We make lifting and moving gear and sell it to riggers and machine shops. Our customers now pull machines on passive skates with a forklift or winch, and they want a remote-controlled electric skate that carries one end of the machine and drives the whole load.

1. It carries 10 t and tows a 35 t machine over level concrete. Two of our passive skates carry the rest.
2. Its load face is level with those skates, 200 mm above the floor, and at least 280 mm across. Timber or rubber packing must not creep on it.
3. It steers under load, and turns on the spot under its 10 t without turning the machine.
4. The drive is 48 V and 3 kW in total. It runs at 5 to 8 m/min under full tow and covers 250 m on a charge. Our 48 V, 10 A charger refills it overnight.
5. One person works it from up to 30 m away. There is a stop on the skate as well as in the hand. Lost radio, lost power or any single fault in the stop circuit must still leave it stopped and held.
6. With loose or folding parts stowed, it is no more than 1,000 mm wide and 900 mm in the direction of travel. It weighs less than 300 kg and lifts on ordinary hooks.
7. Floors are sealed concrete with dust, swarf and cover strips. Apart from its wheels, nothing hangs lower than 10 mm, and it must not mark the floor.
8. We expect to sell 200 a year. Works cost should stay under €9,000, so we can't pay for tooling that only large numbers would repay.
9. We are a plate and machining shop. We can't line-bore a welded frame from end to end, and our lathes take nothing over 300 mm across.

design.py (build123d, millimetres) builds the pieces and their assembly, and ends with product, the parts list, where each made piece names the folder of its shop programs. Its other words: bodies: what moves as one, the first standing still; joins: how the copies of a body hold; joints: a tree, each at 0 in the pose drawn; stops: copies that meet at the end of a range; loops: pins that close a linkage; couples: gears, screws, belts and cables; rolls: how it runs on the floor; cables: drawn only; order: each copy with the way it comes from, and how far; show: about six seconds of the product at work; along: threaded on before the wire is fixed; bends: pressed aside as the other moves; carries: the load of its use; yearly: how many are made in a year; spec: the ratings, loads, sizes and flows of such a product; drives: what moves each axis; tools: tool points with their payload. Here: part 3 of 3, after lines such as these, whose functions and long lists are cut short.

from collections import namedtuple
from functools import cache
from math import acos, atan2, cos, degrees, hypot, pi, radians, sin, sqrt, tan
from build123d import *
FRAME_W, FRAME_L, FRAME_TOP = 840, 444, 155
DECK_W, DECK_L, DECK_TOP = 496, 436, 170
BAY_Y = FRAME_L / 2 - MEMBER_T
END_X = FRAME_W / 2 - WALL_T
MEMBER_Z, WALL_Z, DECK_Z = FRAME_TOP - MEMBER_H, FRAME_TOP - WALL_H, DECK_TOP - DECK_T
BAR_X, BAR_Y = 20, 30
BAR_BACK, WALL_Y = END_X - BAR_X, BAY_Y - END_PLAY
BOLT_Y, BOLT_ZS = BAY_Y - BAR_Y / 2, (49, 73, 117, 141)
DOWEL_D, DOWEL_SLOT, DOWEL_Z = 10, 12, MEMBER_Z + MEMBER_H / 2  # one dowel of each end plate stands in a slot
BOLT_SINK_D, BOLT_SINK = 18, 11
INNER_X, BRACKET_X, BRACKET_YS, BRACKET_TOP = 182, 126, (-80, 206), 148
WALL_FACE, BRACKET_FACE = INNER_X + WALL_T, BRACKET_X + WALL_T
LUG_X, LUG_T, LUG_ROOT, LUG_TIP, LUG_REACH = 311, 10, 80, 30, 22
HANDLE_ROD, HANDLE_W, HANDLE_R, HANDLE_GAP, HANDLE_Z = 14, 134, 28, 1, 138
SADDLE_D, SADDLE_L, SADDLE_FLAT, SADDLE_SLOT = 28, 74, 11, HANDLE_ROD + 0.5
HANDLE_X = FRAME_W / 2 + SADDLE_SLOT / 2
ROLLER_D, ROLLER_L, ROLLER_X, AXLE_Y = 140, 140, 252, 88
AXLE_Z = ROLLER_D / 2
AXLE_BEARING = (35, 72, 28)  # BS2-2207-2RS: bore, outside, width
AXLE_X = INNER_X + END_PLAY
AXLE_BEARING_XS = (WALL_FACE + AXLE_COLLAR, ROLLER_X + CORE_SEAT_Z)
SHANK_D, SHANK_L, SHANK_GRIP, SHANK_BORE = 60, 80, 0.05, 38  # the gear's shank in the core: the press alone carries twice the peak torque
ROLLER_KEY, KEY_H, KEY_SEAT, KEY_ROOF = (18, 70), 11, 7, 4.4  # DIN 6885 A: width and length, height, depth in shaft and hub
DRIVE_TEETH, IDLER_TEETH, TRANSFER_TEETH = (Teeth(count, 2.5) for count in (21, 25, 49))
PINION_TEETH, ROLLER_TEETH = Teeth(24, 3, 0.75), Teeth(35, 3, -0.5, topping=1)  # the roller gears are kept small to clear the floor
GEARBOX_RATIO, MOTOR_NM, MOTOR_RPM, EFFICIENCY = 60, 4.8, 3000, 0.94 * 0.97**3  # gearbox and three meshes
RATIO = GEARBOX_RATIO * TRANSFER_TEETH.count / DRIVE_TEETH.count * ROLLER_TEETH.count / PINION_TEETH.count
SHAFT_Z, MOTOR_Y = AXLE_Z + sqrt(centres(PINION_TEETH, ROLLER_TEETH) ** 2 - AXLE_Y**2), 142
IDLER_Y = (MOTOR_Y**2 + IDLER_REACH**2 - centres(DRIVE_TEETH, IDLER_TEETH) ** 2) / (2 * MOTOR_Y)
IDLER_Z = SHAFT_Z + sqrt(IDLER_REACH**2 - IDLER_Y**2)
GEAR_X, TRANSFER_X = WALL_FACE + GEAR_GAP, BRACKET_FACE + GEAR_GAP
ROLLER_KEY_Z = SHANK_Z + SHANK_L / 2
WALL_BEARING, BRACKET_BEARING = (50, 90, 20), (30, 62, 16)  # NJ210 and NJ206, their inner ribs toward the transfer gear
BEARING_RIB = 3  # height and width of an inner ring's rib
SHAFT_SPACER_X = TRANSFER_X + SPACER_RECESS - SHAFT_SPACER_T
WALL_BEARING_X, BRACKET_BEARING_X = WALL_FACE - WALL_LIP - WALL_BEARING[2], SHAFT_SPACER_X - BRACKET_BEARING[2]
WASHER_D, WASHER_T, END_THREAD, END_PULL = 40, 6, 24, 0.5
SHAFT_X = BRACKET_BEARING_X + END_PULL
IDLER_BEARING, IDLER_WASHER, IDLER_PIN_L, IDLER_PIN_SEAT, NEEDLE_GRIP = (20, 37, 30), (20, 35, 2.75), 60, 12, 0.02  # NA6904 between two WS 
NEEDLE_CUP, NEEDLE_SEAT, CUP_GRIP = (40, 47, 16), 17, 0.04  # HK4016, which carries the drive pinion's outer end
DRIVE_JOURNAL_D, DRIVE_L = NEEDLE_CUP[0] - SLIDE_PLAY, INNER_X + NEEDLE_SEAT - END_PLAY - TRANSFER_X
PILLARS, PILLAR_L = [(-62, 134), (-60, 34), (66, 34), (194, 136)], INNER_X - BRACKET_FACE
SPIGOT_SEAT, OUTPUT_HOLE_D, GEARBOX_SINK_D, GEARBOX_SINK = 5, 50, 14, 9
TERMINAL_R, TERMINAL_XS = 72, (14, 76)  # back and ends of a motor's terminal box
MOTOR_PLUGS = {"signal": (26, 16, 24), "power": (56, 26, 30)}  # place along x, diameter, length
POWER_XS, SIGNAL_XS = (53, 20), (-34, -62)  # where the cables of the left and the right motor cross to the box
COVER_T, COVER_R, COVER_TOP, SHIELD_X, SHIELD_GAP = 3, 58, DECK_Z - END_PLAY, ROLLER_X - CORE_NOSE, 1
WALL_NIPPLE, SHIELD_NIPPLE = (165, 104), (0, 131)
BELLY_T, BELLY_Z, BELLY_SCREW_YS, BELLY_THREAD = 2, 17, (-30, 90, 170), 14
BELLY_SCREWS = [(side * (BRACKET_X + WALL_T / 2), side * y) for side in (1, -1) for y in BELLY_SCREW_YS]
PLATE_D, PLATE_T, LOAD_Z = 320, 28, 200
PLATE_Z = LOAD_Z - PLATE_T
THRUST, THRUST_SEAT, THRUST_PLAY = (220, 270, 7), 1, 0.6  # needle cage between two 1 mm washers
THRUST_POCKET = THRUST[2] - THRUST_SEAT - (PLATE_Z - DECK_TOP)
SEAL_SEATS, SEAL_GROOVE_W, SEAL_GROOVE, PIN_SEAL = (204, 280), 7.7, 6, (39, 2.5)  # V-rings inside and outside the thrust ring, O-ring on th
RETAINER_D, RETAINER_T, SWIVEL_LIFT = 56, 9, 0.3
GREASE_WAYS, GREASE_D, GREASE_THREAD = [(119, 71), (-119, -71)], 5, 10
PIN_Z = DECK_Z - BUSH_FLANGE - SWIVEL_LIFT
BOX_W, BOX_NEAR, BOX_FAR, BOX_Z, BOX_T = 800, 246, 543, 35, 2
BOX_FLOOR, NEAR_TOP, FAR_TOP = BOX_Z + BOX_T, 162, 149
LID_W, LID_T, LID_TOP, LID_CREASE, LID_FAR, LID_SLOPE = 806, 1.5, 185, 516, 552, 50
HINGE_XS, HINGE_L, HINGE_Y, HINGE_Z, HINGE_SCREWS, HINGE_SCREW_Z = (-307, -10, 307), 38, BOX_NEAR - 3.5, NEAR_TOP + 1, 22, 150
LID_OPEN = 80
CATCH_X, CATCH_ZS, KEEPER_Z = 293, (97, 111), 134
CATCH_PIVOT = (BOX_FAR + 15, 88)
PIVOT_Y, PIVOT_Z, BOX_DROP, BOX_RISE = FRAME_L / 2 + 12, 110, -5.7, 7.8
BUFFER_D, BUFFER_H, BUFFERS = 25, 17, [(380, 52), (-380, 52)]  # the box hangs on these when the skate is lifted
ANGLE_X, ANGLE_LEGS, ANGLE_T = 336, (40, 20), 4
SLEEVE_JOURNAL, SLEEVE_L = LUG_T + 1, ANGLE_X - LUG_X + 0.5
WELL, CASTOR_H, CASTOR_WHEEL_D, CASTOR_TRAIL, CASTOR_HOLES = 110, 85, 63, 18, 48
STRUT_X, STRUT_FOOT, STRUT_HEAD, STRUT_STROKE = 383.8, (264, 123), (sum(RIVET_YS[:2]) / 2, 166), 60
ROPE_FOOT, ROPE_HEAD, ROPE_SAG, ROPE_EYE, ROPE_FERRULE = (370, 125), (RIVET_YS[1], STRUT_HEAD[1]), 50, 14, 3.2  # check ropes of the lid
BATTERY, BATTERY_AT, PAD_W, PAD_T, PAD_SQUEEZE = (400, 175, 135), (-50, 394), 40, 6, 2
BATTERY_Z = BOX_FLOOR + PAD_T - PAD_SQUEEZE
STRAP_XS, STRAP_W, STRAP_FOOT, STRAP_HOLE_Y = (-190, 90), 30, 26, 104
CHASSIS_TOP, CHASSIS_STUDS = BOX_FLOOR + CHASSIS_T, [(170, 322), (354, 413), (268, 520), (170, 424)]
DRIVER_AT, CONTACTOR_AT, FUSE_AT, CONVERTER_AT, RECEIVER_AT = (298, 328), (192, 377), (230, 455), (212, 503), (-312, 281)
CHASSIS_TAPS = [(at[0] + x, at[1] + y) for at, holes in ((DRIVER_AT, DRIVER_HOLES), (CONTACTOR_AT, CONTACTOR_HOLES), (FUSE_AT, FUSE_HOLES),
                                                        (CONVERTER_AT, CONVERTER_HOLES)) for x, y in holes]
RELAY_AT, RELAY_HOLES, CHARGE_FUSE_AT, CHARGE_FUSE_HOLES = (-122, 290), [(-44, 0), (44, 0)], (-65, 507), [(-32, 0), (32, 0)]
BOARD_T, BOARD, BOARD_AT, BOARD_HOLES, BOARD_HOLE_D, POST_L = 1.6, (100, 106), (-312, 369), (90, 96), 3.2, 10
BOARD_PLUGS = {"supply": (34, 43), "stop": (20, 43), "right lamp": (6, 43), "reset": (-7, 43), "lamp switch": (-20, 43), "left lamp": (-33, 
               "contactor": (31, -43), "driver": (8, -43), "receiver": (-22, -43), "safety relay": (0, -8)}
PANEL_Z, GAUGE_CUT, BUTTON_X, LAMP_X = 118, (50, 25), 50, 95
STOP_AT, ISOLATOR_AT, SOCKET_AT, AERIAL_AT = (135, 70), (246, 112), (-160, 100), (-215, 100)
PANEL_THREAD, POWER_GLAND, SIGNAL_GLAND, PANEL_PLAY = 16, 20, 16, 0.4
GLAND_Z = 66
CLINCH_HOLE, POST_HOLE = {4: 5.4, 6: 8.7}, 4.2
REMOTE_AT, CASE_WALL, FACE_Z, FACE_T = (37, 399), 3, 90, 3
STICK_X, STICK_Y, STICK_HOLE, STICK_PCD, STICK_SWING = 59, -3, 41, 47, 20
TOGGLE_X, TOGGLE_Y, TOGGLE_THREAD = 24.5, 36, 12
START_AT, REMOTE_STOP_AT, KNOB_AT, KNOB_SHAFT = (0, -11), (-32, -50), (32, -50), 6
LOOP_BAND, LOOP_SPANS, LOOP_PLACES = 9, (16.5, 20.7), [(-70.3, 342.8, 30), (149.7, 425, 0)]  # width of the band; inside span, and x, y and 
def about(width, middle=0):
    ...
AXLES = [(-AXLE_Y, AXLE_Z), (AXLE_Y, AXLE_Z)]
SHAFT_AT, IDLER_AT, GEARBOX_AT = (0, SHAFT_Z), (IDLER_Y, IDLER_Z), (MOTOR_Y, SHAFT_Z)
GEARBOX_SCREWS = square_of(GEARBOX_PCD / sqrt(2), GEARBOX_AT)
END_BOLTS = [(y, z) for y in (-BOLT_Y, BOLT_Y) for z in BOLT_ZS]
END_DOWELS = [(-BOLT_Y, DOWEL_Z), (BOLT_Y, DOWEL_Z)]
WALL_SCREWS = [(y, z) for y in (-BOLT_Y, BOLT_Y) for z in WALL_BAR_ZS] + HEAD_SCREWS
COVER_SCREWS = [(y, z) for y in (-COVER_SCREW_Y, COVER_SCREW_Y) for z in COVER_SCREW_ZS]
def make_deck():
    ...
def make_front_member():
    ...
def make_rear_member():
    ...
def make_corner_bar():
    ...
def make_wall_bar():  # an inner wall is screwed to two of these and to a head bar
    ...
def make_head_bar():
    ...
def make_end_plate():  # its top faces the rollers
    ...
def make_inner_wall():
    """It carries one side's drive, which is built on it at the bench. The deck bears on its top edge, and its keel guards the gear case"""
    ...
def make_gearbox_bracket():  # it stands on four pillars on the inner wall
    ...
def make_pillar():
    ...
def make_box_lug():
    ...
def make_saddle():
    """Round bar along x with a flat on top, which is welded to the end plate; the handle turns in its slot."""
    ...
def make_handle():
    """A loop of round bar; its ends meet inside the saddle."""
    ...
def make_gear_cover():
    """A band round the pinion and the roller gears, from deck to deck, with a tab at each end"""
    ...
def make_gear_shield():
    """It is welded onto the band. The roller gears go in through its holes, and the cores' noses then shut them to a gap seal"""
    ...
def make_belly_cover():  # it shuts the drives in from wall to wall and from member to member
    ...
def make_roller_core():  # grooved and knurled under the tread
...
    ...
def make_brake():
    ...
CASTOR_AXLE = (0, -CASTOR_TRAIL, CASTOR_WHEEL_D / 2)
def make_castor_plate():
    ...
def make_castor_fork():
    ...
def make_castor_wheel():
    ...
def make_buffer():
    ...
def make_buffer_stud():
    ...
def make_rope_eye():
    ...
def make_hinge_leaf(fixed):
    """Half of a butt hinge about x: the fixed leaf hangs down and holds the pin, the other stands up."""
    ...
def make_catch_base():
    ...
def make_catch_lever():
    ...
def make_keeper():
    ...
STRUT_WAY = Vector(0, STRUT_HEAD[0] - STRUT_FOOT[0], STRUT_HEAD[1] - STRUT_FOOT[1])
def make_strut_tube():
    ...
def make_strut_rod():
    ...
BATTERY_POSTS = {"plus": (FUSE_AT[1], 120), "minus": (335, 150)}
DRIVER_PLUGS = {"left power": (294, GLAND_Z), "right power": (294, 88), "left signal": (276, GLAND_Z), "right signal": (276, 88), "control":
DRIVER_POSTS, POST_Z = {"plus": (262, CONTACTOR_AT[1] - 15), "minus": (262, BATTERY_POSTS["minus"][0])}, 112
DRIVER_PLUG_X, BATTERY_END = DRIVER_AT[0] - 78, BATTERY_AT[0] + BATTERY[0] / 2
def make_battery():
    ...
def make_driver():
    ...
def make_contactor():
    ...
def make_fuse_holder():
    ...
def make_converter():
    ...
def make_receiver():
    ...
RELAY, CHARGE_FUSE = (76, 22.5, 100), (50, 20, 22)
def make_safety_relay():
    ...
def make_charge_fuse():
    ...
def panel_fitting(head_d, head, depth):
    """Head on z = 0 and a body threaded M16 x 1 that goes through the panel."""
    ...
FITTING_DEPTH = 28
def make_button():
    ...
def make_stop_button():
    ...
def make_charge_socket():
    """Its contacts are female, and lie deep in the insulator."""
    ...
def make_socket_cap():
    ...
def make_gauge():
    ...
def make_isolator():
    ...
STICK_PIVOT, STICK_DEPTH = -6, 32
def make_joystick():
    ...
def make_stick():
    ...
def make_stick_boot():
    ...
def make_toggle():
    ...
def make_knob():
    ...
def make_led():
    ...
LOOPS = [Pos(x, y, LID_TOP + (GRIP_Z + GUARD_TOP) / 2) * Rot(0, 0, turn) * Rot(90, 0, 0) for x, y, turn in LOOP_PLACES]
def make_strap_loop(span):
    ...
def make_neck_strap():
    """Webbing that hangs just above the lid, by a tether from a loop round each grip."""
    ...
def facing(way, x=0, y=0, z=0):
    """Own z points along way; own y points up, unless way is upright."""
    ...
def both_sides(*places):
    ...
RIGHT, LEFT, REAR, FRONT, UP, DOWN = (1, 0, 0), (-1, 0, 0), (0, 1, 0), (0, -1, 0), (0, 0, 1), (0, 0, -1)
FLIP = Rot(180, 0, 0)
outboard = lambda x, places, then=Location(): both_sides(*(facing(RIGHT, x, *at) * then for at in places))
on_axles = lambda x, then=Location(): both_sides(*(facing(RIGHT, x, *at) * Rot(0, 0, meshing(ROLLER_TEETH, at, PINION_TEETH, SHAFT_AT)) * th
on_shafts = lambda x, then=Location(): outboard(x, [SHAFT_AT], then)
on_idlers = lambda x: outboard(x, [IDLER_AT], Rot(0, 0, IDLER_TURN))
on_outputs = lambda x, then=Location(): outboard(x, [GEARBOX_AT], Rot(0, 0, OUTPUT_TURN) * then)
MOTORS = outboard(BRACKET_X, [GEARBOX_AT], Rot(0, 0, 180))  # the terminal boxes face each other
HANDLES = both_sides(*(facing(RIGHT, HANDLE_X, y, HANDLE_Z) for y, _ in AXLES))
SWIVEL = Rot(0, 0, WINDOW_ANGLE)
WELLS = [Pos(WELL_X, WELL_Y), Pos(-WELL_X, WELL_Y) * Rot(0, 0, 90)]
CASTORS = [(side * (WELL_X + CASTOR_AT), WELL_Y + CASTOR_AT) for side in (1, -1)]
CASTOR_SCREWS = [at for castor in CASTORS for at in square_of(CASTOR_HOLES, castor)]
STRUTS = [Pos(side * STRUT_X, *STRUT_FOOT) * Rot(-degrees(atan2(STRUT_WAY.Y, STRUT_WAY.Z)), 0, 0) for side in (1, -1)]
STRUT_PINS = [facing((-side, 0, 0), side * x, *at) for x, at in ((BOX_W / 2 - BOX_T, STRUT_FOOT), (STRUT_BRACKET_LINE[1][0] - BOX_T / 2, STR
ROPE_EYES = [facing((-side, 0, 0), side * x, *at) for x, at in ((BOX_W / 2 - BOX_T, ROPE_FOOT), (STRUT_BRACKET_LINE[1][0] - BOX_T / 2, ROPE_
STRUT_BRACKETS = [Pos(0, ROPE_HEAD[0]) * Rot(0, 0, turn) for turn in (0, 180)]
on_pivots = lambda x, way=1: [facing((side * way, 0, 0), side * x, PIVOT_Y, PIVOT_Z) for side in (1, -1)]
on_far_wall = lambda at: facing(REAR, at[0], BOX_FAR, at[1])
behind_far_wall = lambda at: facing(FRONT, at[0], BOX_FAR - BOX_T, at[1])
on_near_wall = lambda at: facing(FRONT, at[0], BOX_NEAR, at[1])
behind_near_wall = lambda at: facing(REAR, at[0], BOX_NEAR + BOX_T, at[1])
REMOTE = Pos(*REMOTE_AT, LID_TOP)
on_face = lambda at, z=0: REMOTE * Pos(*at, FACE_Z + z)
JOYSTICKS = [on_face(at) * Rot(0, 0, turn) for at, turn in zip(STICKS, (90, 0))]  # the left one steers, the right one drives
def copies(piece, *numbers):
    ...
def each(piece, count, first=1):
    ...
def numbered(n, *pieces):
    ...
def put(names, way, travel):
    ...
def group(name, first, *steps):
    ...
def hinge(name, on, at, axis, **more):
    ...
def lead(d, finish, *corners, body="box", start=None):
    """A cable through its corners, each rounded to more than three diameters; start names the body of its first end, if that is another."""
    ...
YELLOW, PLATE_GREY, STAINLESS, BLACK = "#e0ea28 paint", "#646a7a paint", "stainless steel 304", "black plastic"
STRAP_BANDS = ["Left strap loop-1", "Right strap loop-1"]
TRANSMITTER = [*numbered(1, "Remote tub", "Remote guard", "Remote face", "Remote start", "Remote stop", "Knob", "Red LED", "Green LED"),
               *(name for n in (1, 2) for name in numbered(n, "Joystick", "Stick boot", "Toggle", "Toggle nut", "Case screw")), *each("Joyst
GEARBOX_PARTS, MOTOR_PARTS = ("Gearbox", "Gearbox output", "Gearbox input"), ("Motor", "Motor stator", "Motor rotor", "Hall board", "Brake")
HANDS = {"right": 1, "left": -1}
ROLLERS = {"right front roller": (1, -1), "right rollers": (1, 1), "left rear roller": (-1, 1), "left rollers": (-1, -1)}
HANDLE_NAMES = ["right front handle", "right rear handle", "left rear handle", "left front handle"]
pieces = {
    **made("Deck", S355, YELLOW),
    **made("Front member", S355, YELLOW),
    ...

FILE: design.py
bodies = {
    "frame": ["Deck-1"],
    "swivel": numbered(1, "Load plate", "Swivel pin", "Retainer", "Retainer screw", "Thrust washer", "Dust ring", "Inner dust ring", "Pin seal"),
    **{name: numbered(n, "Tread", "Roller core", "Roller gear", "Roller key") + copies("Roller outer ring", n, n + 4) for n, name in enumerate(ROLLERS, 1)},
    **{name: [f"Handle-{n}"] for n, name in enumerate(HANDLE_NAMES, 1)},
    "box": [*numbered(1, "Tray", "Battery", "Chassis plate", "Interlock board", "Driver", "Contactor", "Fuse holder", "Charge fuse", "Converter", "Receiver", "Safety relay",
                      "Isolator", "Gauge", "Button", "Lamp switch", "Stop button", "Aerial", "Charge socket", "Socket cap"),
            *(name for n in (1, 2) for name in numbered(n, "Box end", "Hinge angle", "Castor well", "Castor plate", "Pivot sleeve", "Pivot bolt", "Pivot washer", "Pivot nut", "Strut pin",
                                                        "Strut clip", "Battery strap", "Catch base", "Receiver stud", "Receiver nut", "Lamp", "Power gland",
                                                        "Signal gland", "Small lock nut", "Battery pad", "Buffer", "Buffer stud", "Buffer nut", "Rope eye", "Rope screw", "Rope nut")),
            *each("Castor screw", 8), *each("Castor nut", 8), *each("Wall nut", 10), *each("Wall screw", 12), *each("Hinge leaf", 3), *each("Floor stud", 8), *each("Floor nut", 8),
            *each("Small stud", 4), *each("Small nut", 4), *each("Board post", 4), *each("Board screw", 4), *each("Chassis screw", 10), *each("Panel nut", 7), *each("Large lock nut", 3)],
    "lid": ["Lid-1", *each("Lid leaf", 3), *each("Keeper", 2), *each("Strut bracket", 2), *each("Lid rivet", 6), *each("Strut pin", 2, 3), *each("Strut clip", 2, 3), *each("Wall screw", 2, 13),
            *each("Rope eye", 2, 3), *each("Rope screw", 2, 3), *each("Rope nut", 2, 3)],
    "transmitter": [*TRANSMITTER, "Neck strap-1", *STRAP_BANDS],
    "steering stick": ["Stick-1"],
    "driving stick": ["Stick-2"],
}
joints = [
    hinge("swivel", "frame", (0, 0, PLATE_Z), UP),
    *(hinge(name, "frame", (x * (ROLLER_X + ROLLER_L / 2), y * AXLE_Y, AXLE_Z), RIGHT) for name, (x, y) in ROLLERS.items()),
    *(hinge(name, "frame", place.position, (0, -place.position.X / HANDLE_X, 0), range=[0, 180], slack=True) for name, place in zip(HANDLE_NAMES, HANDLES)),
    hinge("box", "frame", (0, PIVOT_Y, PIVOT_Z), RIGHT, range=[BOX_DROP, BOX_RISE], holds_by="load"),  # it stands on its castors and follows the floor
    # The check ropes, which are among the cables, end the lid's travel.
    hinge("lid", "box", (0, HINGE_Y, HINGE_Z), RIGHT, range=[0, LID_OPEN], holds_by=["Strut tube-1", "Strut rod-1"], after={"right catch": 60, "left catch": 60}),
    {"name": "transmitter", "type": "slide", "on": "lid", "moves": "transmitter", "at": list(REMOTE.position), "axis": list(UP), "range": [0, 100], "loose": True},
    *(hinge(name, "transmitter", (place * Pos(0, 0, STICK_PIVOT)).position, axis, range=[-STICK_SWING, STICK_SWING], holds_by="hand")
      for name, place, axis in zip(("steering stick", "driving stick"), JOYSTICKS, (REAR, RIGHT))),
]
joins = [
    # MAG fillet welds of the frame; wall bars and head bars are welded on their outboard side only, so that the walls lie flat on them
    *([name, "Deck-1", "weld"] for name in ["Front member-1", "Rear member-1", *each("Head bar", 2), *each("Wall bar", 4)]),
    *([name, "Rear member-1", "weld"] for name in [*copies("Wall bar", 2, 3), *copies("Corner bar", 2, 3), *each("Box lug", 2)]),
    *([name, "Front member-1", "weld"] for name in [*copies("Wall bar", 1, 4), *copies("Corner bar", 1, 4)]),
    ["Swivel bush-1", "Deck-1", "press"], ["Pin seal-1", "Swivel pin-1", "press"],
    *([name, "Load plate-1", "press"] for name in numbered(1, "Swivel pin", "Dust ring", "Inner dust ring")),
    # TIG welds of the box; hinges and keepers are welded to the lid
    *([name, "Tray-1", "weld"] for name in [*each("Box end", 2), *each("Castor well", 2), *each("Hinge angle", 2)]),
    *([name, "Lid-1", "weld"] for name in [*each("Lid leaf", 3), *each("Keeper", 2)]),
    *([name, "Tray-1", "press"] for name in [*each("Wall nut", 10), *each("Floor stud", 8), *each("Receiver stud", 2), *each("Small stud", 4), *each("Board post", 4)]),
    *([f"Castor nut-{n}", f"Castor well-{(n + 3) // 4}", "press"] for n in range(1, 9)),
    *([name, "Tray-1", "glue"] for name in each("Battery pad", 2)), ["Gauge-1", "Tray-1", "snap"], ["Socket cap-1", "Charge socket-1", "press"],
    *([name, "Remote guard-1", "tie"] for name in STRAP_BANDS),
]
stops = [{"joint": "box", "at": BOX_DROP, "between": ["Buffer-1", "Rear member-1"]}, {"joint": "box", "at": BOX_RISE, "between": ["Hinge angle-1", "Rear member-1"]}]
couples, drives, loops = [], [], []
order = [
    {"put": ["Deck-1"]}, put("Front member-1", FRONT, 30), put("Rear member-1", REAR, 30),
    put(each("Head bar", 2), DOWN, 150), put(each("Wall bar", 4), DOWN, 150), put(each("Corner bar", 4), DOWN, 150), put(each("Box lug", 2), REAR, 30),
    put("Swivel bush-1", DOWN, 140), put(each("Grease nipple", 2), DOWN, 130), put(numbered(1, "Thrust bearing", "Thrust washer"), UP, 20),
    group("load plate", "Load plate-1", put("Swivel pin-1", UP, 70), put(numbered(1, "Dust ring", "Inner dust ring", "Pin seal"), DOWN, 50)), put("@load plate", UP, 40),
    put("Retainer-1", DOWN, 120), put("Retainer screw-1", DOWN, 140),
]
roller_steps = []
for n, (hand, side) in enumerate(HANDS.items(), 1):
    out, inward, driven = (side, 0, 0), (-side, 0, 0), f"{hand} rollers"
    idle = "right front roller" if side > 0 else "left rear roller"
    shaft, idler, output, rotor = f"{hand} countershaft", f"{hand} idler", f"{hand} gearbox", f"{hand} rotor"
    bodies |= {
        shaft: numbered(n, "Countershaft", "Wall inner ring", "Transfer gear", "Shaft spacer", "Bracket inner ring", "End washer", "Shaft screw"),
        idler: numbered(n, "Idler gear", "Idler outer ring"),
        output: numbered(n, "Gearbox output", "Drive pinion"),
        rotor: numbered(n, "Motor rotor", "Gearbox input"),
        f"{hand} castor": [f"Castor fork-{n}"], f"{hand} castor wheel": [f"Castor wheel-{n}"], f"{hand} catch": [f"Catch lever-{n}"],
        f"{hand} strut": [f"Strut rod-{n}"], f"{hand} strut tube": [f"Strut tube-{n}"],
    }
    joints += [
        hinge(shaft, "frame", (side * INNER_X, *SHAFT_AT), RIGHT),
        hinge(idler, "frame", (side * INNER_X, side * IDLER_Y, IDLER_Z), RIGHT),
        hinge(output, "frame", (side * BRACKET_X, side * MOTOR_Y, SHAFT_Z), RIGHT),
        hinge(rotor, "frame", (side * (BRACKET_X + MOTOR_FACE), side * MOTOR_Y, SHAFT_Z), RIGHT),
        hinge(f"{hand} castor", "box", (*CASTORS[n - 1], CASTOR_H), UP),
        hinge(f"{hand} castor wheel", f"{hand} castor", Vector(CASTORS[n - 1]) + CASTOR_AXLE, RIGHT),
        hinge(f"{hand} catch", "box", (side * CATCH_X, *CATCH_PIVOT), LEFT, range=[0, 60], holds_by=numbered(n, "Catch lever", "Catch base")),
        hinge(f"{hand} strut", "box", (side * STRUT_X, *STRUT_FOOT), RIGHT),
        {"name": f"{hand} strut tube", "type": "slide", "on": f"{hand} strut", "moves": f"{hand} strut tube", "at": [side * STRUT_X, *STRUT_FOOT],
         "axis": list(STRUT_WAY.normalized()), "range": [0, STRUT_STROKE]},
    ]
    loops.append({"between": [f"{hand} strut tube", "lid"], "at": [side * STRUT_X, *STRUT_HEAD], "axis": list(RIGHT)})
    couples += [
        {"follows": shaft, "drive": driven, "ratio": -ROLLER_TEETH.count / PINION_TEETH.count, "between": [f"Countershaft-{n}", f"Roller gear-{2 * n}"]},
        {"follows": idle, "drive": shaft, "ratio": -PINION_TEETH.count / ROLLER_TEETH.count, "between": [f"Roller gear-{2 * n - 1}", f"Countershaft-{n}"]},
        {"follows": idler, "drive": shaft, "ratio": -TRANSFER_TEETH.count / IDLER_TEETH.count, "between": numbered(n, "Idler gear", "Transfer gear")},
        {"follows": output, "drive": idler, "ratio": -IDLER_TEETH.count / DRIVE_TEETH.count, "between": numbered(n, "Drive pinion", "Idler gear")},
        {"follows": rotor, "drive": output, "ratio": GEARBOX_RATIO, "between": numbered(n, "Gearbox input", "Gearbox output"), "unit": True},
    ]
    rated = round(MOTOR_NM * RATIO * EFFICIENCY)
    drives.append({"joint": driven, "by": numbered(n, "Motor stator", "Motor rotor"), "rated": rated, "peak": round(1.5 * rated), "speed": round(6 * MOTOR_RPM / RATIO), "brake": True})
    joins += [
        *([*numbered(n, *pair), "press"] for pair in (("Wall inner ring", "Countershaft"), ("Bracket inner ring", "Countershaft"), ("Idler outer ring", "Idler gear"),
                                                      ("Idler pin", "Inner wall"), ("Needle cup", "Inner wall"))),
        [f"Gear shield-{n}", f"Gear cover-{n}", "weld"], [f"Castor well-{n}", f"Box end-{n}", "weld"],
    ]
    # The drive is built and greased on its wall, which lies flat on the bench; then it is lowered into the upturned frame.
    order += [
        group(shaft, f"Countershaft-{n}", put(numbered(n, "Wall inner ring", "Wall outer ring"), inward, 80), put(f"Transfer gear-{n}", inward, 60), put(f"Shaft spacer-{n}", inward, 30),
              put(numbered(n, "Bracket inner ring", "Bracket outer ring"), inward, 30), put(f"End washer-{n}", inward, 20), put(f"Shaft screw-{n}", inward, 40)),
        group(idler, f"Idler gear-{n}", put(numbered(n, "Idler inner ring", "Idler outer ring"), inward, 40)),
        group(f"{hand} geared motor", numbered(n, *GEARBOX_PARTS), put(numbered(n, *MOTOR_PARTS), inward, 50), put(each("Motor screw", 4, 4 * n - 3), inward, 180),
              put(f"Gearbox bracket-{n}", out, 60), put(each("Gearbox screw", 4, 4 * n - 3), out, 60)),
        group(f"{hand} drive", f"Inner wall-{n}", put(numbered(n, "Needle cup", "Idler pin"), inward, 30), put(f"@{shaft}", inward, 120), put(f"Idler washer-{n}", inward, 70),
              put(f"@{idler}", inward, 70), put(f"Idler washer-{n + 2}", inward, 30), put(f"Drive pinion-{n}", inward, 80), put(each("Pillar", 4, 4 * n - 3), inward, 70),
              put(f"@{hand} geared motor", inward, 60), put(each("Pillar screw", 4, 4 * n - 3), out, 130), put(f"Grease nipple-{n + 2}", out, 50)),
        put(f"@{hand} drive", DOWN, 160), put(each("Wall bolt", 8, 8 * n - 7), out, 60),
        group(f"{hand} gear case", f"Gear cover-{n}", put(f"Gear shield-{n}", out, 20), put(f"Flush nipple-{n}", out, 20)),
        put(f"@{hand} gear case", out, 240), put(each("Cover screw", 4, 4 * n - 3), out, 60),
    ]
    for k in (2 * n - 1, 2 * n):
        gear = on_axles(0)[k - 1]
        across = [round(v, 4) for v in (gear * Pos(1, 0, 0)).position - gear.position]
        joins += [
            [f"Tread-{k}", f"Roller core-{k}", "overmould"], [f"Roller gear-{k}", f"Roller core-{k}", "press"],
            [f"Roller outer ring-{k}", f"Roller gear-{k}", "press"], [f"Roller outer ring-{k + 4}", f"Roller core-{k}", "press"],
            [f"Saddle-{k}", f"End plate-{n}", "weld"], [f"Dowel-{k}", f"Corner bar-{k}", "press"],
        ]
        roller_steps += [
            group(f"gear {k}", f"Roller gear-{k}", put(f"Roller key-{k}", across, 40)),
            group(f"roller {k}", f"Roller core-{k}", {"put": [f"Tread-{k}"], "in_place": "poured"}, put(f"@gear {k}", inward, 90),
                  put(numbered(k, "Roller inner ring", "Roller outer ring"), inward, 40), put(numbered(k + 4, "Roller inner ring", "Roller outer ring"), out, 40)),
            put(f"Axle-{k}", out, 250), put(f"@roller {k}", out, 240), put(f"Axle spacer-{k}", out, 40),
        ]
    roller_steps += [
        put(each("Dowel", 2, 2 * n - 1), out, 50),
        group(f"{hand} end", f"End plate-{n}", put(each("Handle", 2, 2 * n - 1), out, 30), put(each("Saddle", 2, 2 * n - 1), out, 40)),
        put(f"@{hand} end", out, 40), put(each("End plate bolt", 8, 8 * n - 7), out, 70),
        *(put(each(name, 8, 8 * n - 7), inward, 30) for name in ("End plate washer", "Spring washer", "End plate nut")),
    ]
order += roller_steps + [
    *(group(f"strut {n}", f"Strut bracket-{n}", put(f"Strut pin-{n + 2}", (-side, 0, 0), 40), put(f"Wall screw-{n + 12}", (side, 0, 0), 20),
            put(numbered(n, "Strut rod", "Strut tube"), (-side, 0, 0), 40), put(f"Strut pin-{n}", (side, 0, 0), 30), put(copies("Strut clip", n, n + 2), (0, side, 0), 20),
            put(f"Rope screw-{n + 2}", (side, 0, 0), 20), put(f"Rope eye-{n + 2}", (-side, 0, 0), 30), put(f"Rope nut-{n + 2}", (-side, 0, 0), 30))
      for n, side in enumerate(HANDS.values(), 1)),
    group("lid", "Lid-1", put(each("Keeper", 2), REAR, 20), *(put(numbered(n, "Hinge leaf", "Lid leaf"), FRONT, 20) for n in (1, 2, 3)),
          put("@strut 1", DOWN, 70), put("@strut 2", DOWN, 70), put(each("Lid rivet", 6), UP, 20)),
    group("box", "Tray-1", put(each("Castor well", 2), UP, 140), put("Box end-1", RIGHT, 20), put("Box end-2", LEFT, 20),
          put(each("Hinge angle", 2), FRONT, 20),
          put(each("Wall nut", 6), REAR, 20), put(each("Wall nut", 4, 7), FRONT, 20), put(each("Castor nut", 8), UP, 110),
          put([*each("Floor stud", 8), *each("Receiver stud", 2), *each("Small stud", 4), *each("Board post", 4)], DOWN, 30),
          *(put(numbered(n, "Castor plate", "Castor fork", "Castor wheel"), DOWN, 70) for n in (1, 2)), put(each("Castor screw", 8), DOWN, 100),
          put([*each("Power gland", 2), *each("Signal gland", 2)], FRONT, 20), put([*each("Large lock nut", 2), *each("Small lock nut", 2)], REAR, 20),
          *(put(numbered(n, "Buffer", "Buffer stud"), FRONT, 20) for n in (1, 2)), put(each("Buffer nut", 2), REAR, 20),
          *(put(f"{name}-{n}", (side * way, 0, 0), 20) for name, way in (("Rope screw", 1), ("Rope eye", -1), ("Rope nut", -1)) for n, side in enumerate(HANDS.values(), 1)),
          put("Chassis plate-1", UP, 160), put(each("Floor nut", 4, 5), UP, 160), put(numbered(1, "Driver", "Contactor", "Fuse holder", "Charge fuse", "Converter", "Receiver", "Safety relay"), UP, 160),
          put([*each("Chassis screw", 10), *each("Receiver nut", 2), *each("Small nut", 4)], UP, 160), put("Interlock board-1", UP, 160), put(each("Board screw", 4), UP, 160),
          put([*each("Lamp", 2), *numbered(1, "Button", "Lamp switch", "Stop button", "Charge socket", "Aerial", "Gauge")], REAR, 40), put(each("Panel nut", 7), FRONT, 40),
          put("Socket cap-1", REAR, 30), put("Isolator-1", FRONT, 30), put("Large lock nut-3", REAR, 30),
          put(each("Battery pad", 2), UP, 160), put("Battery-1", UP, 160), put(each("Battery strap", 2), UP, 160), put(each("Floor nut", 4), UP, 160),
          put("@lid", UP, 130), put(each("Wall screw", 6), FRONT, 20), put("Wall screw-11", RIGHT, 20), put("Wall screw-12", LEFT, 20),
          *(put(numbered(n, "Catch base", "Catch lever"), REAR, 30) for n in (1, 2)), put(each("Wall screw", 4, 7), REAR, 40)),
    put("Pivot sleeve-1", RIGHT, 30), put("Pivot sleeve-2", LEFT, 30), put("@box", REAR, 40), put("Pivot bolt-1", RIGHT, 120), put("Pivot bolt-2", LEFT, 120),
    *(put(f"{name}-{n}", way, 25) for name in ("Pivot washer", "Pivot nut") for n, way in ((1, LEFT), (2, RIGHT))),
    put("Belly cover-1", DOWN, 40), put(each("Cover screw", 6, 9), DOWN, 40),  # once the motors are plugged in
    group("transmitter", [*TRANSMITTER, *each("Stick", 2)], {"put": ["Neck strap-1", *STRAP_BANDS], "in_place": "tied"}),
    put("@transmitter", UP, 30),
]

# Supply rails
#   48 V, 72 A rated and 108 A for seconds: battery -> slow fuse 100 A -> isolator -> contactor -> driver and back to the battery, on 16 mm2.
#   48 V, 10 A: charging socket -> fuse 15 A -> the BMS's one-way charge port, on 2 x 1.5 mm2. The gauge hangs on the BMS's fused display port, and sleeps with it.
#   24 V, 5 A: converter, fed behind the isolator -> interlock board, fuse 3 A -> receiver, safety relay, the driver's logic, contactor coil, brakes and lamps.
# Motors: driver channels 1 and 2, 36 A rated and limited to 54 A, on 3 x 6 mm2. Hall sensors and brakes: the driver's signal plugs, on 8 x 0.5 mm2.
# Stop chain: each of the safety relay's two channels runs through one contact of the box's stop button and one stop relay of the receiver, which opens on the
# transmitter's stop telegram or on loss of radio. The driver's fault relay breaks the safety relay's supply. Its three outputs, each two contacts in series, feed
# the contactor, the brakes and the driver's enable. It starts again only when the transmitter's start button or the box's reset button is pressed and let go,
# and only if the contactor's mirror contact shows that the contactor has dropped.
RED, DARK, GREY = "red rubber", "black rubber", "grey rubber"
BOARD_TOP, FITTING_BACK, LANE_Y, LANE_X = BOX_Z + POST_L + BOARD_T, BOX_FAR - FITTING_DEPTH, 497, -270
BATTERY_BACK, FUSE_LEAD_Z, POWER_Z, SIGNAL_Z = BATTERY_AT[1] + BATTERY[1] / 2, 52, 33, 24
(POWER_X, RIGHT_POWER_X), (SIGNAL_X, RIGHT_SIGNAL_X) = POWER_XS, SIGNAL_XS
plug = lambda name, z=BOARD_TOP: (BOARD_AT[0] + BOARD_PLUGS[name][0], BOARD_AT[1] + BOARD_PLUGS[name][1], z)
to_driver = lambda name, x: (x, *DRIVER_PLUGS[name])


def from_motor(side, name, y):
    """From a motor's plug straight on to y, between the two drives."""
    x, _, length = MOTOR_PLUGS[name]
    return (-side * x, side * (MOTOR_Y - TERMINAL_R - length), SHAFT_Z), (-side * x, y, SHAFT_Z)


def to_gland(x, z):
    """Under the right drive at height z, then up through the rear member."""
    return (x, 170, z), (x, 204, GLAND_Z)


def wall_lead(at, name, z):
    """From a fitting on the far wall, behind the battery at height z, to its plug on the interlock board."""
    drop = [(at[0] - 60, LANE_Y, z)] if z != at[1] else []
    return lead(3, GREY, (at[0], FITTING_BACK, at[1]), (at[0], LANE_Y, at[1]), *drop, (LANE_X, LANE_Y, z), (LANE_X, plug(name)[1], z), plug(name, z), plug(name))


def check_rope(head, foot):
    """Hangs in a bight while the lid is shut, and comes taut at LID_OPEN."""
    a, b = ((eye * Pos(0, -ROPE_EYE, ROPE_FERRULE / 2)).position for eye in (head, foot))
    return lead(1.5, STAINLESS, a, (a.X, a.Y, ROPE_SAG), (b.X, b.Y, ROPE_SAG), b, start="lid")


cables = [
    # The motor cables lie loose on the belly cover, and their bend before the glands takes up the swing of the box.
    lead(11, DARK, *from_motor(1, "power", 0), (RIGHT_POWER_X, 0, POWER_Z), *to_gland(RIGHT_POWER_X, POWER_Z), (RIGHT_POWER_X, 294, GLAND_Z), to_driver("right power", 80),
         to_driver("right power", DRIVER_PLUG_X)),
    lead(6, DARK, *from_motor(1, "signal", 22), (RIGHT_SIGNAL_X, 22, SIGNAL_Z), *to_gland(RIGHT_SIGNAL_X, SIGNAL_Z), (RIGHT_SIGNAL_X, 276, GLAND_Z), to_driver("right signal", -32),
         to_driver("right signal", DRIVER_PLUG_X)),

    lead(11, DARK, *from_motor(-1, "power", -15), (POWER_X, 55, POWER_Z), *to_gland(POWER_X, POWER_Z), to_driver("left power", POWER_X), to_driver("left power", DRIVER_PLUG_X)),
    lead(6, DARK, *from_motor(-1, "signal", -22), (SIGNAL_X, -22, SIGNAL_Z), *to_gland(SIGNAL_X, SIGNAL_Z), (SIGNAL_X, 276, GLAND_Z), (0, 276, 80), (110, 276, 80),
         to_driver("left signal", 150), to_driver("left signal", DRIVER_PLUG_X)),
    *(lead(3, DARK, *((motor * Pos(*at)).position for at in ((22.5, 39, MOTOR_TAIL - 12), (30, 52, MOTOR_TAIL - 12), (30, 52, -215), (62, 38, -187), (62, 15, -187))))
      for motor in MOTORS),  # brake leads
    lead(8, RED, (BATTERY_END + 8, *BATTERY_POSTS["plus"]), (FUSE_AT[0] - 28, *BATTERY_POSTS["plus"]), (FUSE_AT[0] - 28, FUSE_AT[1], CHASSIS_TOP + 28)),
    lead(8, RED, (FUSE_AT[0] + 28, FUSE_AT[1], CHASSIS_TOP + 28), (FUSE_AT[0] + 28, FUSE_AT[1], POST_Z), (ISOLATOR_AT[0] + 12, BOX_FAR - 42, POST_Z)),
    lead(8, RED, (ISOLATOR_AT[0] - 12, BOX_FAR - 42, POST_Z), (ISOLATOR_AT[0] - 12, 470, POST_Z), (CONTACTOR_AT[0], 430, POST_Z), (CONTACTOR_AT[0], CONTACTOR_AT[1] + 22, POST_Z)),
    lead(8, RED, (CONTACTOR_AT[0] + 7, DRIVER_POSTS["plus"][1], POST_Z), (DRIVER_POSTS["plus"][0] - 7, DRIVER_POSTS["plus"][1], POST_Z)),
    lead(8, DARK, (BATTERY_END + 8, *BATTERY_POSTS["minus"]), (190, *BATTERY_POSTS["minus"]), (228, DRIVER_POSTS["minus"][1], POST_Z), (DRIVER_POSTS["minus"][0] - 7, DRIVER_POSTS["minus"][1], POST_Z)),
    lead(3, RED, (ISOLATOR_AT[0] - 12, BOX_FAR - 39, POST_Z - 7), (ISOLATOR_AT[0] - 12, BOX_FAR - 39, CHASSIS_TOP + 24)),  # converter, plus
    lead(3, DARK, (*DRIVER_POSTS["minus"], POST_Z + 6), (*DRIVER_POSTS["minus"], 135), (222, 375, 135), (222, 485, 135), (222, 485, CHASSIS_TOP + 24)),  # converter, minus
    lead(4, GREY, (CONVERTER_AT[0] - 31, 490, 62), (plug("supply")[0], 490, 62), plug("supply", 66), plug("supply")),
    lead(4, GREY, plug("contactor"), plug("contactor", 80), (-262, 296, 80), (-235, 270, 80), (-205, 270, 112), (180, 270, 112), (180, 312, 112), (180, 335, 60), (180, CONTACTOR_AT[1] - 27, 60)),
    lead(5, GREY, plug("driver"), plug("driver", 88), (plug("driver")[0], 261, 88), (-250, 261, 88), (-215, 261, 104), (197, 261, 104), (197, DRIVER_PLUGS["control"][0], 104), to_driver("control", 197), to_driver("control", DRIVER_PLUG_X)),
    lead(6, GREY, plug("safety relay"), plug("safety relay", 122), (plug("safety relay")[0], RELAY_AT[1], 122), (RELAY_AT[0] - RELAY[0] / 2, RELAY_AT[1], 122)),
    lead(5, GREY, plug("receiver"), plug("receiver", 92), (plug("receiver")[0], RECEIVER_AT[1], 92), (plug("receiver")[0], RECEIVER_AT[1], BOX_FLOOR + 34)),
    lead(3, DARK, (AERIAL_AT[0], FITTING_BACK, 100), (AERIAL_AT[0], LANE_Y, 100), (-262, LANE_Y, 100), (-262, RECEIVER_AT[1], 100), (-290, RECEIVER_AT[1], 100), (-290, RECEIVER_AT[1], BOX_FLOOR + 34)),
    lead(5, GREY, (SOCKET_AT[0], FITTING_BACK + 4, SOCKET_AT[1] - 7), (SOCKET_AT[0], FITTING_BACK + 4, FUSE_LEAD_Z), (-120, CHARGE_FUSE_AT[1], FUSE_LEAD_Z),
         (CHARGE_FUSE_AT[0] - CHARGE_FUSE[0] / 2, CHARGE_FUSE_AT[1], FUSE_LEAD_Z)),
    lead(5, GREY, (CHARGE_FUSE_AT[0] + CHARGE_FUSE[0] / 2, CHARGE_FUSE_AT[1], FUSE_LEAD_Z), (-15, CHARGE_FUSE_AT[1], FUSE_LEAD_Z), (-15, BATTERY_BACK, FUSE_LEAD_Z)),
    lead(4, GREY, (0, FITTING_BACK, PANEL_Z), (0, BATTERY_BACK, PANEL_Z)),  # gauge
    *(wall_lead(at, name, z) for at, name, z in ((STOP_AT, "stop", 70), (LAMPS[0], "right lamp", 76), (BUTTONS[0], "reset", 82), (BUTTONS[1], "lamp switch", 88), (LAMPS[1], "left lamp", 94))),
    *(check_rope(ROPE_EYES[k + 2], ROPE_EYES[k]) for k in (0, 1)),
]

if __name__ == "__main__":
    axle_bearings = [place for x in AXLE_BEARING_XS for place in on_axles(x)]
    idler_ends = about(IDLER_BEARING[2], BRACKET_FACE + PILLAR_L / 2)
    behind_bars = lambda gap: both_sides(*(facing(LEFT, BAR_BACK - gap, *at) for at in END_BOLTS))
    hinges = [Pos(x, HINGE_Y, HINGE_Z) for x in HINGE_XS]
    catches = [Pos(CATCH_X, 0), Pos(-CATCH_X, 0)]
    placed = lambda piece, places: [place * piece for place in places]
    assembly = Compound(children=[
        Pos(0, 0, DECK_Z) * make_deck(),  # Deck-1
        facing(FRONT, y=-BAY_Y) * make_front_member(),  # Front member-1
        facing(FRONT, y=FRAME_L / 2) * make_rear_member(),  # Rear member-1
        *placed(make_corner_bar(), both_sides(*(facing(RIGHT, BAR_BACK, y) for y, _ in END_DOWELS))),  # Corner bar
        *placed(make_wall_bar(), outboard(WALL_FACE, [(-BOLT_Y, 0), (BOLT_Y, 0)])),  # Wall bar
        *placed(make_head_bar(), outboard(WALL_FACE, [(0, 0)])),  # Head bar
        *placed(make_box_lug(), [facing(RIGHT, x, FRAME_L / 2, PIVOT_Z) for x in (LUG_X, -LUG_X - LUG_T)]),  # Box lug
        *placed(make_end_plate(), both_sides(facing(LEFT, FRAME_W / 2))),  # End plate
        *placed(make_saddle(), both_sides(*(facing(LEFT, FRAME_W / 2 + SADDLE_FLAT, y, HANDLE_Z) for y, _ in AXLES))),  # Saddle
        *placed(make_handle(), HANDLES),  # Handle
        *placed(make_pin(DOWEL_D, 30), both_sides(*(facing(RIGHT, END_X - 18, *at) for at in END_DOWELS))),  # Dowel
        *placed(make_screw("cap", 10, 50), both_sides(*(facing(RIGHT, FRAME_W / 2 - BOLT_SINK, *at) for at in END_BOLTS))),  # End plate bolt
        *placed(make_ring(10.5, 20, 2), behind_bars(0)),  # End plate washer
        *placed(make_ring(10.2, 18.1, 2.2), behind_bars(2)),  # Spring washer
        *placed(make_nut(10, 16, 8.4), behind_bars(4.2)),  # End plate nut
        *placed(make_inner_wall(), outboard(INNER_X, [(0, 0)])),  # Inner wall
        *placed(make_screw("cap", 10, 35), outboard(WALL_FACE + BAR_X, WALL_SCREWS)),  # Wall bolt
        *placed(make_gearbox_bracket(), outboard(BRACKET_X, [(0, 0)])),  # Gearbox bracket
        *placed(make_pillar(), outboard(BRACKET_FACE, PILLARS)),  # Pillar
        *placed(make_screw("sunk", 10, 80), outboard(WALL_FACE, PILLARS)),  # Pillar screw
        *placed(make_gear_cover(), both_sides(Location())),  # Gear cover
        *placed(make_gear_shield(), outboard(SHIELD_X, [(0, 0)])),  # Gear shield
        make_belly_cover(),  # Belly cover-1
        *placed(make_screw("button", 6, 12), outboard(WALL_FACE + COVER_T, COVER_SCREWS) + [facing(DOWN, *at, BELLY_Z) for at in BELLY_SCREWS]),  # Cover screw
        *placed(make_tread(), on_axles(ROLLER_X)),  # Tread
        *placed(make_roller_core(), on_axles(ROLLER_X)),  # Roller core
        *placed(make_roller_gear(), on_axles(GEAR_X)),  # Roller gear
        *placed(make_key(ROLLER_KEY), on_axles(GEAR_X + ROLLER_KEY_Z, Pos(SHANK_D / 2 - KEY_SEAT, 0, 0))),  # Roller key
        *placed(make_axle(), outboard(AXLE_X, AXLES)),  # Axle
        *placed(make_axle_spacer(), outboard(AXLE_BEARING_XS[1] + AXLE_BEARING[2], AXLES)),  # Axle spacer
        *placed(make_inner_ring(AXLE_BEARING), axle_bearings),  # Roller inner ring
        *placed(make_outer_ring(AXLE_BEARING), axle_bearings),  # Roller outer ring
        *placed(make_countershaft(), on_shafts(SHAFT_X)),  # Countershaft
        *placed(make_shaft_spacer(), on_shafts(SHAFT_SPACER_X)),  # Shaft spacer
        *placed(make_inner_ring(WALL_BEARING, BEARING_RIB), on_shafts(WALL_BEARING_X)),  # Wall inner ring
        *placed(make_outer_ring(WALL_BEARING, BEARING_RIB), on_shafts(WALL_BEARING_X)),  # Wall outer ring
        *placed(make_inner_ring(BRACKET_BEARING, BEARING_RIB), on_shafts(SHAFT_SPACER_X, FLIP)),  # Bracket inner ring
        *placed(make_outer_ring(BRACKET_BEARING, BEARING_RIB), on_shafts(SHAFT_SPACER_X, FLIP)),  # Bracket outer ring
        *placed(make_transfer_gear(), on_shafts(WALL_BEARING_X, FLIP)),  # Transfer gear
        *placed(make_end_washer(), on_shafts(BRACKET_BEARING_X, FLIP)),  # End washer
        *placed(make_screw("sunk", 8, 25), on_shafts(BRACKET_BEARING_X - WASHER_T, FLIP)),  # Shaft screw
        *placed(make_idler_gear(), on_idlers(TRANSFER_X)),  # Idler gear
        *placed(make_inner_ring(IDLER_BEARING), on_idlers(idler_ends[0])),  # Idler inner ring
        *placed(make_outer_ring(IDLER_BEARING), on_idlers(idler_ends[0])),  # Idler outer ring
        *placed(make_ring(*IDLER_WASHER), on_idlers(idler_ends[1]) + on_idlers(idler_ends[0] - IDLER_WASHER[2])),  # Idler washer
        *placed(make_pin(IDLER_BEARING[0], IDLER_PIN_L), outboard(INNER_X + IDLER_PIN_SEAT, [IDLER_AT], FLIP)),  # Idler pin
        *placed(make_drive_pinion(), on_outputs(TRANSFER_X + DRIVE_L, FLIP)),  # Drive pinion
        *placed(make_ring(*NEEDLE_CUP), outboard(INNER_X, [GEARBOX_AT])),  # Needle cup
        *placed(make_gearbox(), MOTORS),  # Gearbox
        *placed(make_gearbox_output(), on_outputs(BRACKET_X)),  # Gearbox output
        *placed(make_gearbox_input(), MOTORS),  # Gearbox input
        *placed(make_motor(), MOTORS),  # Motor
        *placed(make_motor_stator(), MOTORS),  # Motor stator
        *placed(make_motor_rotor(), MOTORS),  # Motor rotor
        *placed(make_hall_board(), outboard(BRACKET_X + MOTOR_TAIL + 8, [GEARBOX_AT])),  # Hall board
        *placed(make_brake(), MOTORS),  # Brake
        *placed(make_screw("cap", 8, 25), [motor * facing(DOWN, *at, MOTOR_FACE - 12) for motor in MOTORS for at in MOTOR_SCREWS]),  # Motor screw
        *placed(make_screw("cap", 8, 25), outboard(BRACKET_FACE - GEARBOX_SINK, GEARBOX_SCREWS)),  # Gearbox screw
        SWIVEL * Pos(0, 0, PLATE_Z) * make_load_plate(),  # Load plate-1
        Pos(0, 0, PIN_Z) * make_swivel_pin(),  # Swivel pin-1
        facing(DOWN, z=DECK_TOP) * make_swivel_bush(),  # Swivel bush-1
        facing(DOWN, z=PIN_Z) * make_retainer(),  # Retainer-1
        facing(DOWN, z=PIN_Z - RETAINER_T) * make_screw("sunk", 12, 30),  # Retainer screw-1
        Pos(0, 0, DECK_TOP - THRUST_SEAT) * make_ring(*THRUST[:2], THRUST[2] - 1),  # Thrust bearing-1
        Pos(0, 0, PLATE_Z + THRUST_POCKET - 1) * make_ring(*THRUST[:2], 1),  # Thrust washer-1
        facing(DOWN, z=PLATE_Z + SEAL_GROOVE) * make_v_ring(SEAL_SEATS[0]),  # Inner dust ring-1
        facing(DOWN, z=PLATE_Z + SEAL_GROOVE) * make_v_ring(SEAL_SEATS[1]),  # Dust ring-1
        Pos(0, 0, (DECK_TOP + PLATE_Z) / 2) * make_pin_seal(),  # Pin seal-1
        *placed(make_grease_nipple(), [facing(DOWN, *at, DECK_Z) for at in GREASE_WAYS] + outboard(WALL_FACE, [WALL_NIPPLE])),  # Grease nipple
        *placed(make_flush_nipple(), outboard(SHIELD_X + COVER_T, [SHIELD_NIPPLE])),  # Flush nipple
        make_tray(),  # Tray-1
        *placed(make_box_end(), [facing(RIGHT, x) for x in (BOX_W / 2 - BOX_T, -BOX_W / 2)]),  # Box end
        *placed(make_castor_well(), WELLS),  # Castor well
        *placed(make_hinge_angle(), [Pos(ANGLE_X, BOX_NEAR, PIVOT_Z) * FLIP, Pos(-ANGLE_X, BOX_NEAR, PIVOT_Z) * Rot(0, 0, 180)]),  # Hinge angle
        *placed(make_pivot_sleeve(), on_pivots(ANGLE_X - SLEEVE_L)),  # Pivot sleeve
        *placed(make_screw("cap", 8, 45), on_pivots(ANGLE_X + ANGLE_T)),  # Pivot bolt
        *placed(make_ring(8.4, 21, 4), on_pivots(ANGLE_X - SLEEVE_L, -1)),  # Pivot washer
        *placed(make_lock_nut(8, 13, 6.8, 9.2), on_pivots(ANGLE_X - SLEEVE_L - 4, -1)),  # Pivot nut
        *placed(make_buffer(), map(on_near_wall, BUFFERS)),  # Buffer
        *placed(make_buffer_stud(), map(on_near_wall, BUFFERS)),  # Buffer stud
        *placed(make_lock_nut(6, 10, 5.2, 7), map(behind_near_wall, BUFFERS)),  # Buffer nut
        *placed(make_castor_plate(), [Pos(*at) for at in CASTORS]),  # Castor plate
        *placed(make_castor_fork(), [Pos(*at) for at in CASTORS]),  # Castor fork
        *placed(make_castor_wheel(), [Pos(*at) * facing(RIGHT, *CASTOR_AXLE) for at in CASTORS]),  # Castor wheel
        *placed(make_clinch_nut(6), [Pos(*at, CASTOR_H + BOX_T) for at in CASTOR_SCREWS]),  # Castor nut
        *placed(make_screw("button", 6, 10), [facing(DOWN, *at, CASTOR_H - 2.5) for at in CASTOR_SCREWS]),  # Castor screw
        make_lid(),  # Lid-1
        *placed(make_hinge_leaf(True), hinges),  # Hinge leaf
        *placed(make_hinge_leaf(False), hinges),  # Lid leaf
        *placed(make_catch_base(), catches),  # Catch base
        *placed(make_catch_lever(), catches),  # Catch lever
        *placed(make_keeper(), catches),  # Keeper
        *placed(make_clinch_nut(4), [*map(behind_near_wall, HINGE_NUTS), *map(behind_far_wall, CATCH_NUTS)]),  # Wall nut
        *placed(make_screw("button", 4, 8), [place * Pos(0, 0, 1.5) for place in (*map(on_near_wall, HINGE_NUTS), *map(on_far_wall, CATCH_NUTS))]),  # Wall screw
        *placed(make_strut_bracket(), STRUT_BRACKETS),  # Strut bracket
        *placed(make_rivet(LID_T + BOX_T), [Pos(*at, LID_TOP) for at in LID_RIVETS]),  # Lid rivet
        *placed(make_strut_pin(), STRUT_PINS),  # Strut pin
        *placed(make_screw("button", 4, 8), [place * Pos(0, 0, -BOX_T) * FLIP for place in STRUT_PINS]),  # Wall screw
        *placed(make_e_clip(), [place * Pos(0, 0, CLIP_Z) for place in STRUT_PINS]),  # Strut clip
        *placed(make_strut_rod(), STRUTS),  # Strut rod
        *placed(make_strut_tube(), STRUTS),  # Strut tube
        *placed(make_rope_eye(), ROPE_EYES),  # Rope eye
        *placed(make_screw("button", 4, 10), [place * Pos(0, 0, -BOX_T) * FLIP for place in ROPE_EYES]),  # Rope screw
        *placed(make_lock_nut(4, 7, 3.2, 5), [place * Pos(0, 0, 1) for place in ROPE_EYES]),  # Rope nut
        *placed(make_battery_pad(), [Pos(x, BATTERY_AT[1], BOX_FLOOR) for x in STRAP_XS]),  # Battery pad
        Pos(*BATTERY_AT, BATTERY_Z) * make_battery(),  # Battery-1
        *placed(make_battery_strap(), [Pos(x, BATTERY_AT[1]) for x in STRAP_XS]),  # Battery strap
        *placed(make_pin(6, 16), [Pos(*at, BOX_Z) for at in STRAP_STUDS + CHASSIS_STUDS]),  # Floor stud
        *placed(make_lock_nut(6, 10, 5.2, 7), [Pos(*at, BOX_FLOOR + BOX_T) for at in STRAP_STUDS] + [Pos(*at, CHASSIS_TOP) for at in CHASSIS_STUDS]),  # Floor nut
        Pos(0, 0, BOX_FLOOR) * make_chassis_plate(),  # Chassis plate-1
        Pos(*DRIVER_AT, CHASSIS_TOP) * make_driver(),  # Driver-1
        Pos(*CONTACTOR_AT, CHASSIS_TOP) * make_contactor(),  # Contactor-1
        Pos(*FUSE_AT, CHASSIS_TOP) * make_fuse_holder(),  # Fuse holder-1
        Pos(*CONVERTER_AT, CHASSIS_TOP) * make_converter(),  # Converter-1
        *placed(make_screw("cap", 4, 10), [Pos(*at, CHASSIS_TOP + 5) for at in CHASSIS_TAPS]),  # Chassis screw
        Pos(*RECEIVER_AT, BOX_FLOOR) * make_receiver(),  # Receiver-1
        *placed(make_pin(4, 12), [Pos(*at, BOX_Z) for at in RECEIVER_STUDS]),  # Receiver stud
        *placed(make_lock_nut(4, 7, 3.2, 5), [Pos(*at, BOX_FLOOR + 3) for at in RECEIVER_STUDS]),  # Receiver nut
        Pos(*RELAY_AT, BOX_FLOOR) * make_safety_relay(),  # Safety relay-1
        Pos(*CHARGE_FUSE_AT, BOX_FLOOR) * make_charge_fuse(),  # Charge fuse-1
        *placed(make_pin(4, 12), [Pos(*at, BOX_Z) for at in SMALL_STUDS]),  # Small stud
        *placed(make_lock_nut(4, 7, 3.2, 5), [Pos(*at, BOX_FLOOR + 3) for at in SMALL_STUDS]),  # Small nut
        *placed(make_ring(3, POST_HOLE, POST_L), [Pos(*at, BOX_Z) for at in BOARD_POSTS]),  # Board post
        Pos(*BOARD_AT, BOX_Z + POST_L) * make_interlock_board(),  # Interlock board-1
        *placed(make_screw("pan", 3, 6), [Pos(*at, BOARD_TOP) for at in BOARD_POSTS]),  # Board screw
        on_far_wall((0, PANEL_Z)) * make_gauge(),  # Gauge-1
        on_far_wall(ISOLATOR_AT) * make_isolator(),  # Isolator-1
        on_far_wall(SOCKET_AT) * make_charge_socket(),  # Charge socket-1
        on_far_wall(SOCKET_AT) * make_socket_cap(),  # Socket cap-1
        on_far_wall(AERIAL_AT) * panel_fitting(36, 12, FITTING_DEPTH),  # Aerial-1
        *placed(panel_fitting(24, 8, FITTING_DEPTH), map(on_far_wall, LAMPS)),  # Lamp
        on_far_wall(BUTTONS[0]) * make_button(),  # Button-1
        on_far_wall(BUTTONS[1]) * make_button(),  # Lamp switch-1
        on_far_wall(STOP_AT) * make_stop_button(),  # Stop button-1
        *placed(make_nut(PANEL_THREAD, 24, 8), map(behind_far_wall, FAR_FITTINGS)),  # Panel nut
        *placed(make_gland(POWER_GLAND, 24, 26, 11), map(on_near_wall, POWER_GLANDS)),  # Power gland
        *placed(make_gland(SIGNAL_GLAND, 19, 25, 6), map(on_near_wall, SIGNAL_GLANDS)),  # Signal gland
        *placed(make_nut(POWER_GLAND, 26, 5), [*map(behind_near_wall, POWER_GLANDS), on_far_wall(ISOLATOR_AT)]),  # Large lock nut
        *placed(make_nut(SIGNAL_GLAND, 22, 5), map(behind_near_wall, SIGNAL_GLANDS)),  # Small lock nut
        REMOTE * make_remote_tub(),  # Remote tub-1
        REMOTE * make_remote_guard(),  # Remote guard-1
        on_face((0, 0), -FACE_T) * make_remote_face(),  # Remote face-1
        *placed(make_screw("pan", 3, 8), map(on_face, FACE_SCREWS)),  # Case screw
        on_face(START_AT) * make_button(),  # Remote start-1
        on_face(REMOTE_STOP_AT) * make_stop_button(),  # Remote stop-1
        *placed(make_joystick(), JOYSTICKS),  # Joystick
        *placed(make_stick(), JOYSTICKS),  # Stick
        *placed(make_stick_boot(), JOYSTICKS),  # Stick boot
        *placed(make_screw("pan", 2, 6), [on_face(at, 3) for at in STICK_SCREWS]),  # Joystick screw
        *placed(make_toggle(), map(on_face, TOGGLES)),  # Toggle
        *placed(make_nut(TOGGLE_THREAD, 16, 2.5), [on_face(at) * Rot(0, 0, 30) for at in TOGGLES]),  # Toggle nut
        on_face(KNOB_AT) * make_knob(),  # Knob-1
        on_face(LEDS[0]) * make_led(),  # Red LED-1
        on_face(LEDS[1]) * make_led(),  # Green LED-1
        make_neck_strap(),  # Neck strap-1
        LOOPS[0] * make_strap_loop(LOOP_SPANS[0]),  # Left strap loop-1
        LOOPS[1] * make_strap_loop(LOOP_SPANS[1]),  # Right strap loop-1
    ])

product = {
    "name": "Remote-controlled electric machinery skate",
    "yearly": 200,
    "pieces": pieces,
    "bodies": bodies,
    "joins": joins,
    "joints": joints,
    "stops": stops,
    "loops": loops,
    "couples": couples,
    "drives": drives,
    "bends": [numbered(n, "Stick boot", "Stick") for n in (1, 2)],
    "rolls": {"along": list(REAR), "wheels": [["right rollers", "Tread-2"], ["left rollers", "Tread-4"], ["right front roller", "Tread-1"], ["left rear roller", "Tread-3"],
                                             ["right castor wheel", "Castor wheel-1"], ["left castor wheel", "Castor wheel-2"]]},
    "tools": [{"on": "Load plate-1", "at": [0, 0, LOAD_Z], "payload_kg": 10000}],
    "carries": [{"on": ["Load plate-1"], "newtons": 98100}],
    "cables": cables,
    "order": order,
    "show": [
        {"move": {"driving stick": STICK_SWING}, "seconds": 0.3},
        {"move": {"roll": -210}, "seconds": 2, "steady": True},
        {"move": {"steering stick": STICK_SWING}, "seconds": 0.3},
        {"move": {"roll": -350, "swivel": 180}, "seconds": 2},
        {"move": {"driving stick": -STICK_SWING, "steering stick": 0}, "seconds": 0.3},
        {"move": {"roll": -140, "swivel": 90}, "seconds": 2, "steady": True},
    ],
    "spec": {"grams": 240000, "volts": 48, "watts": 3000},
}
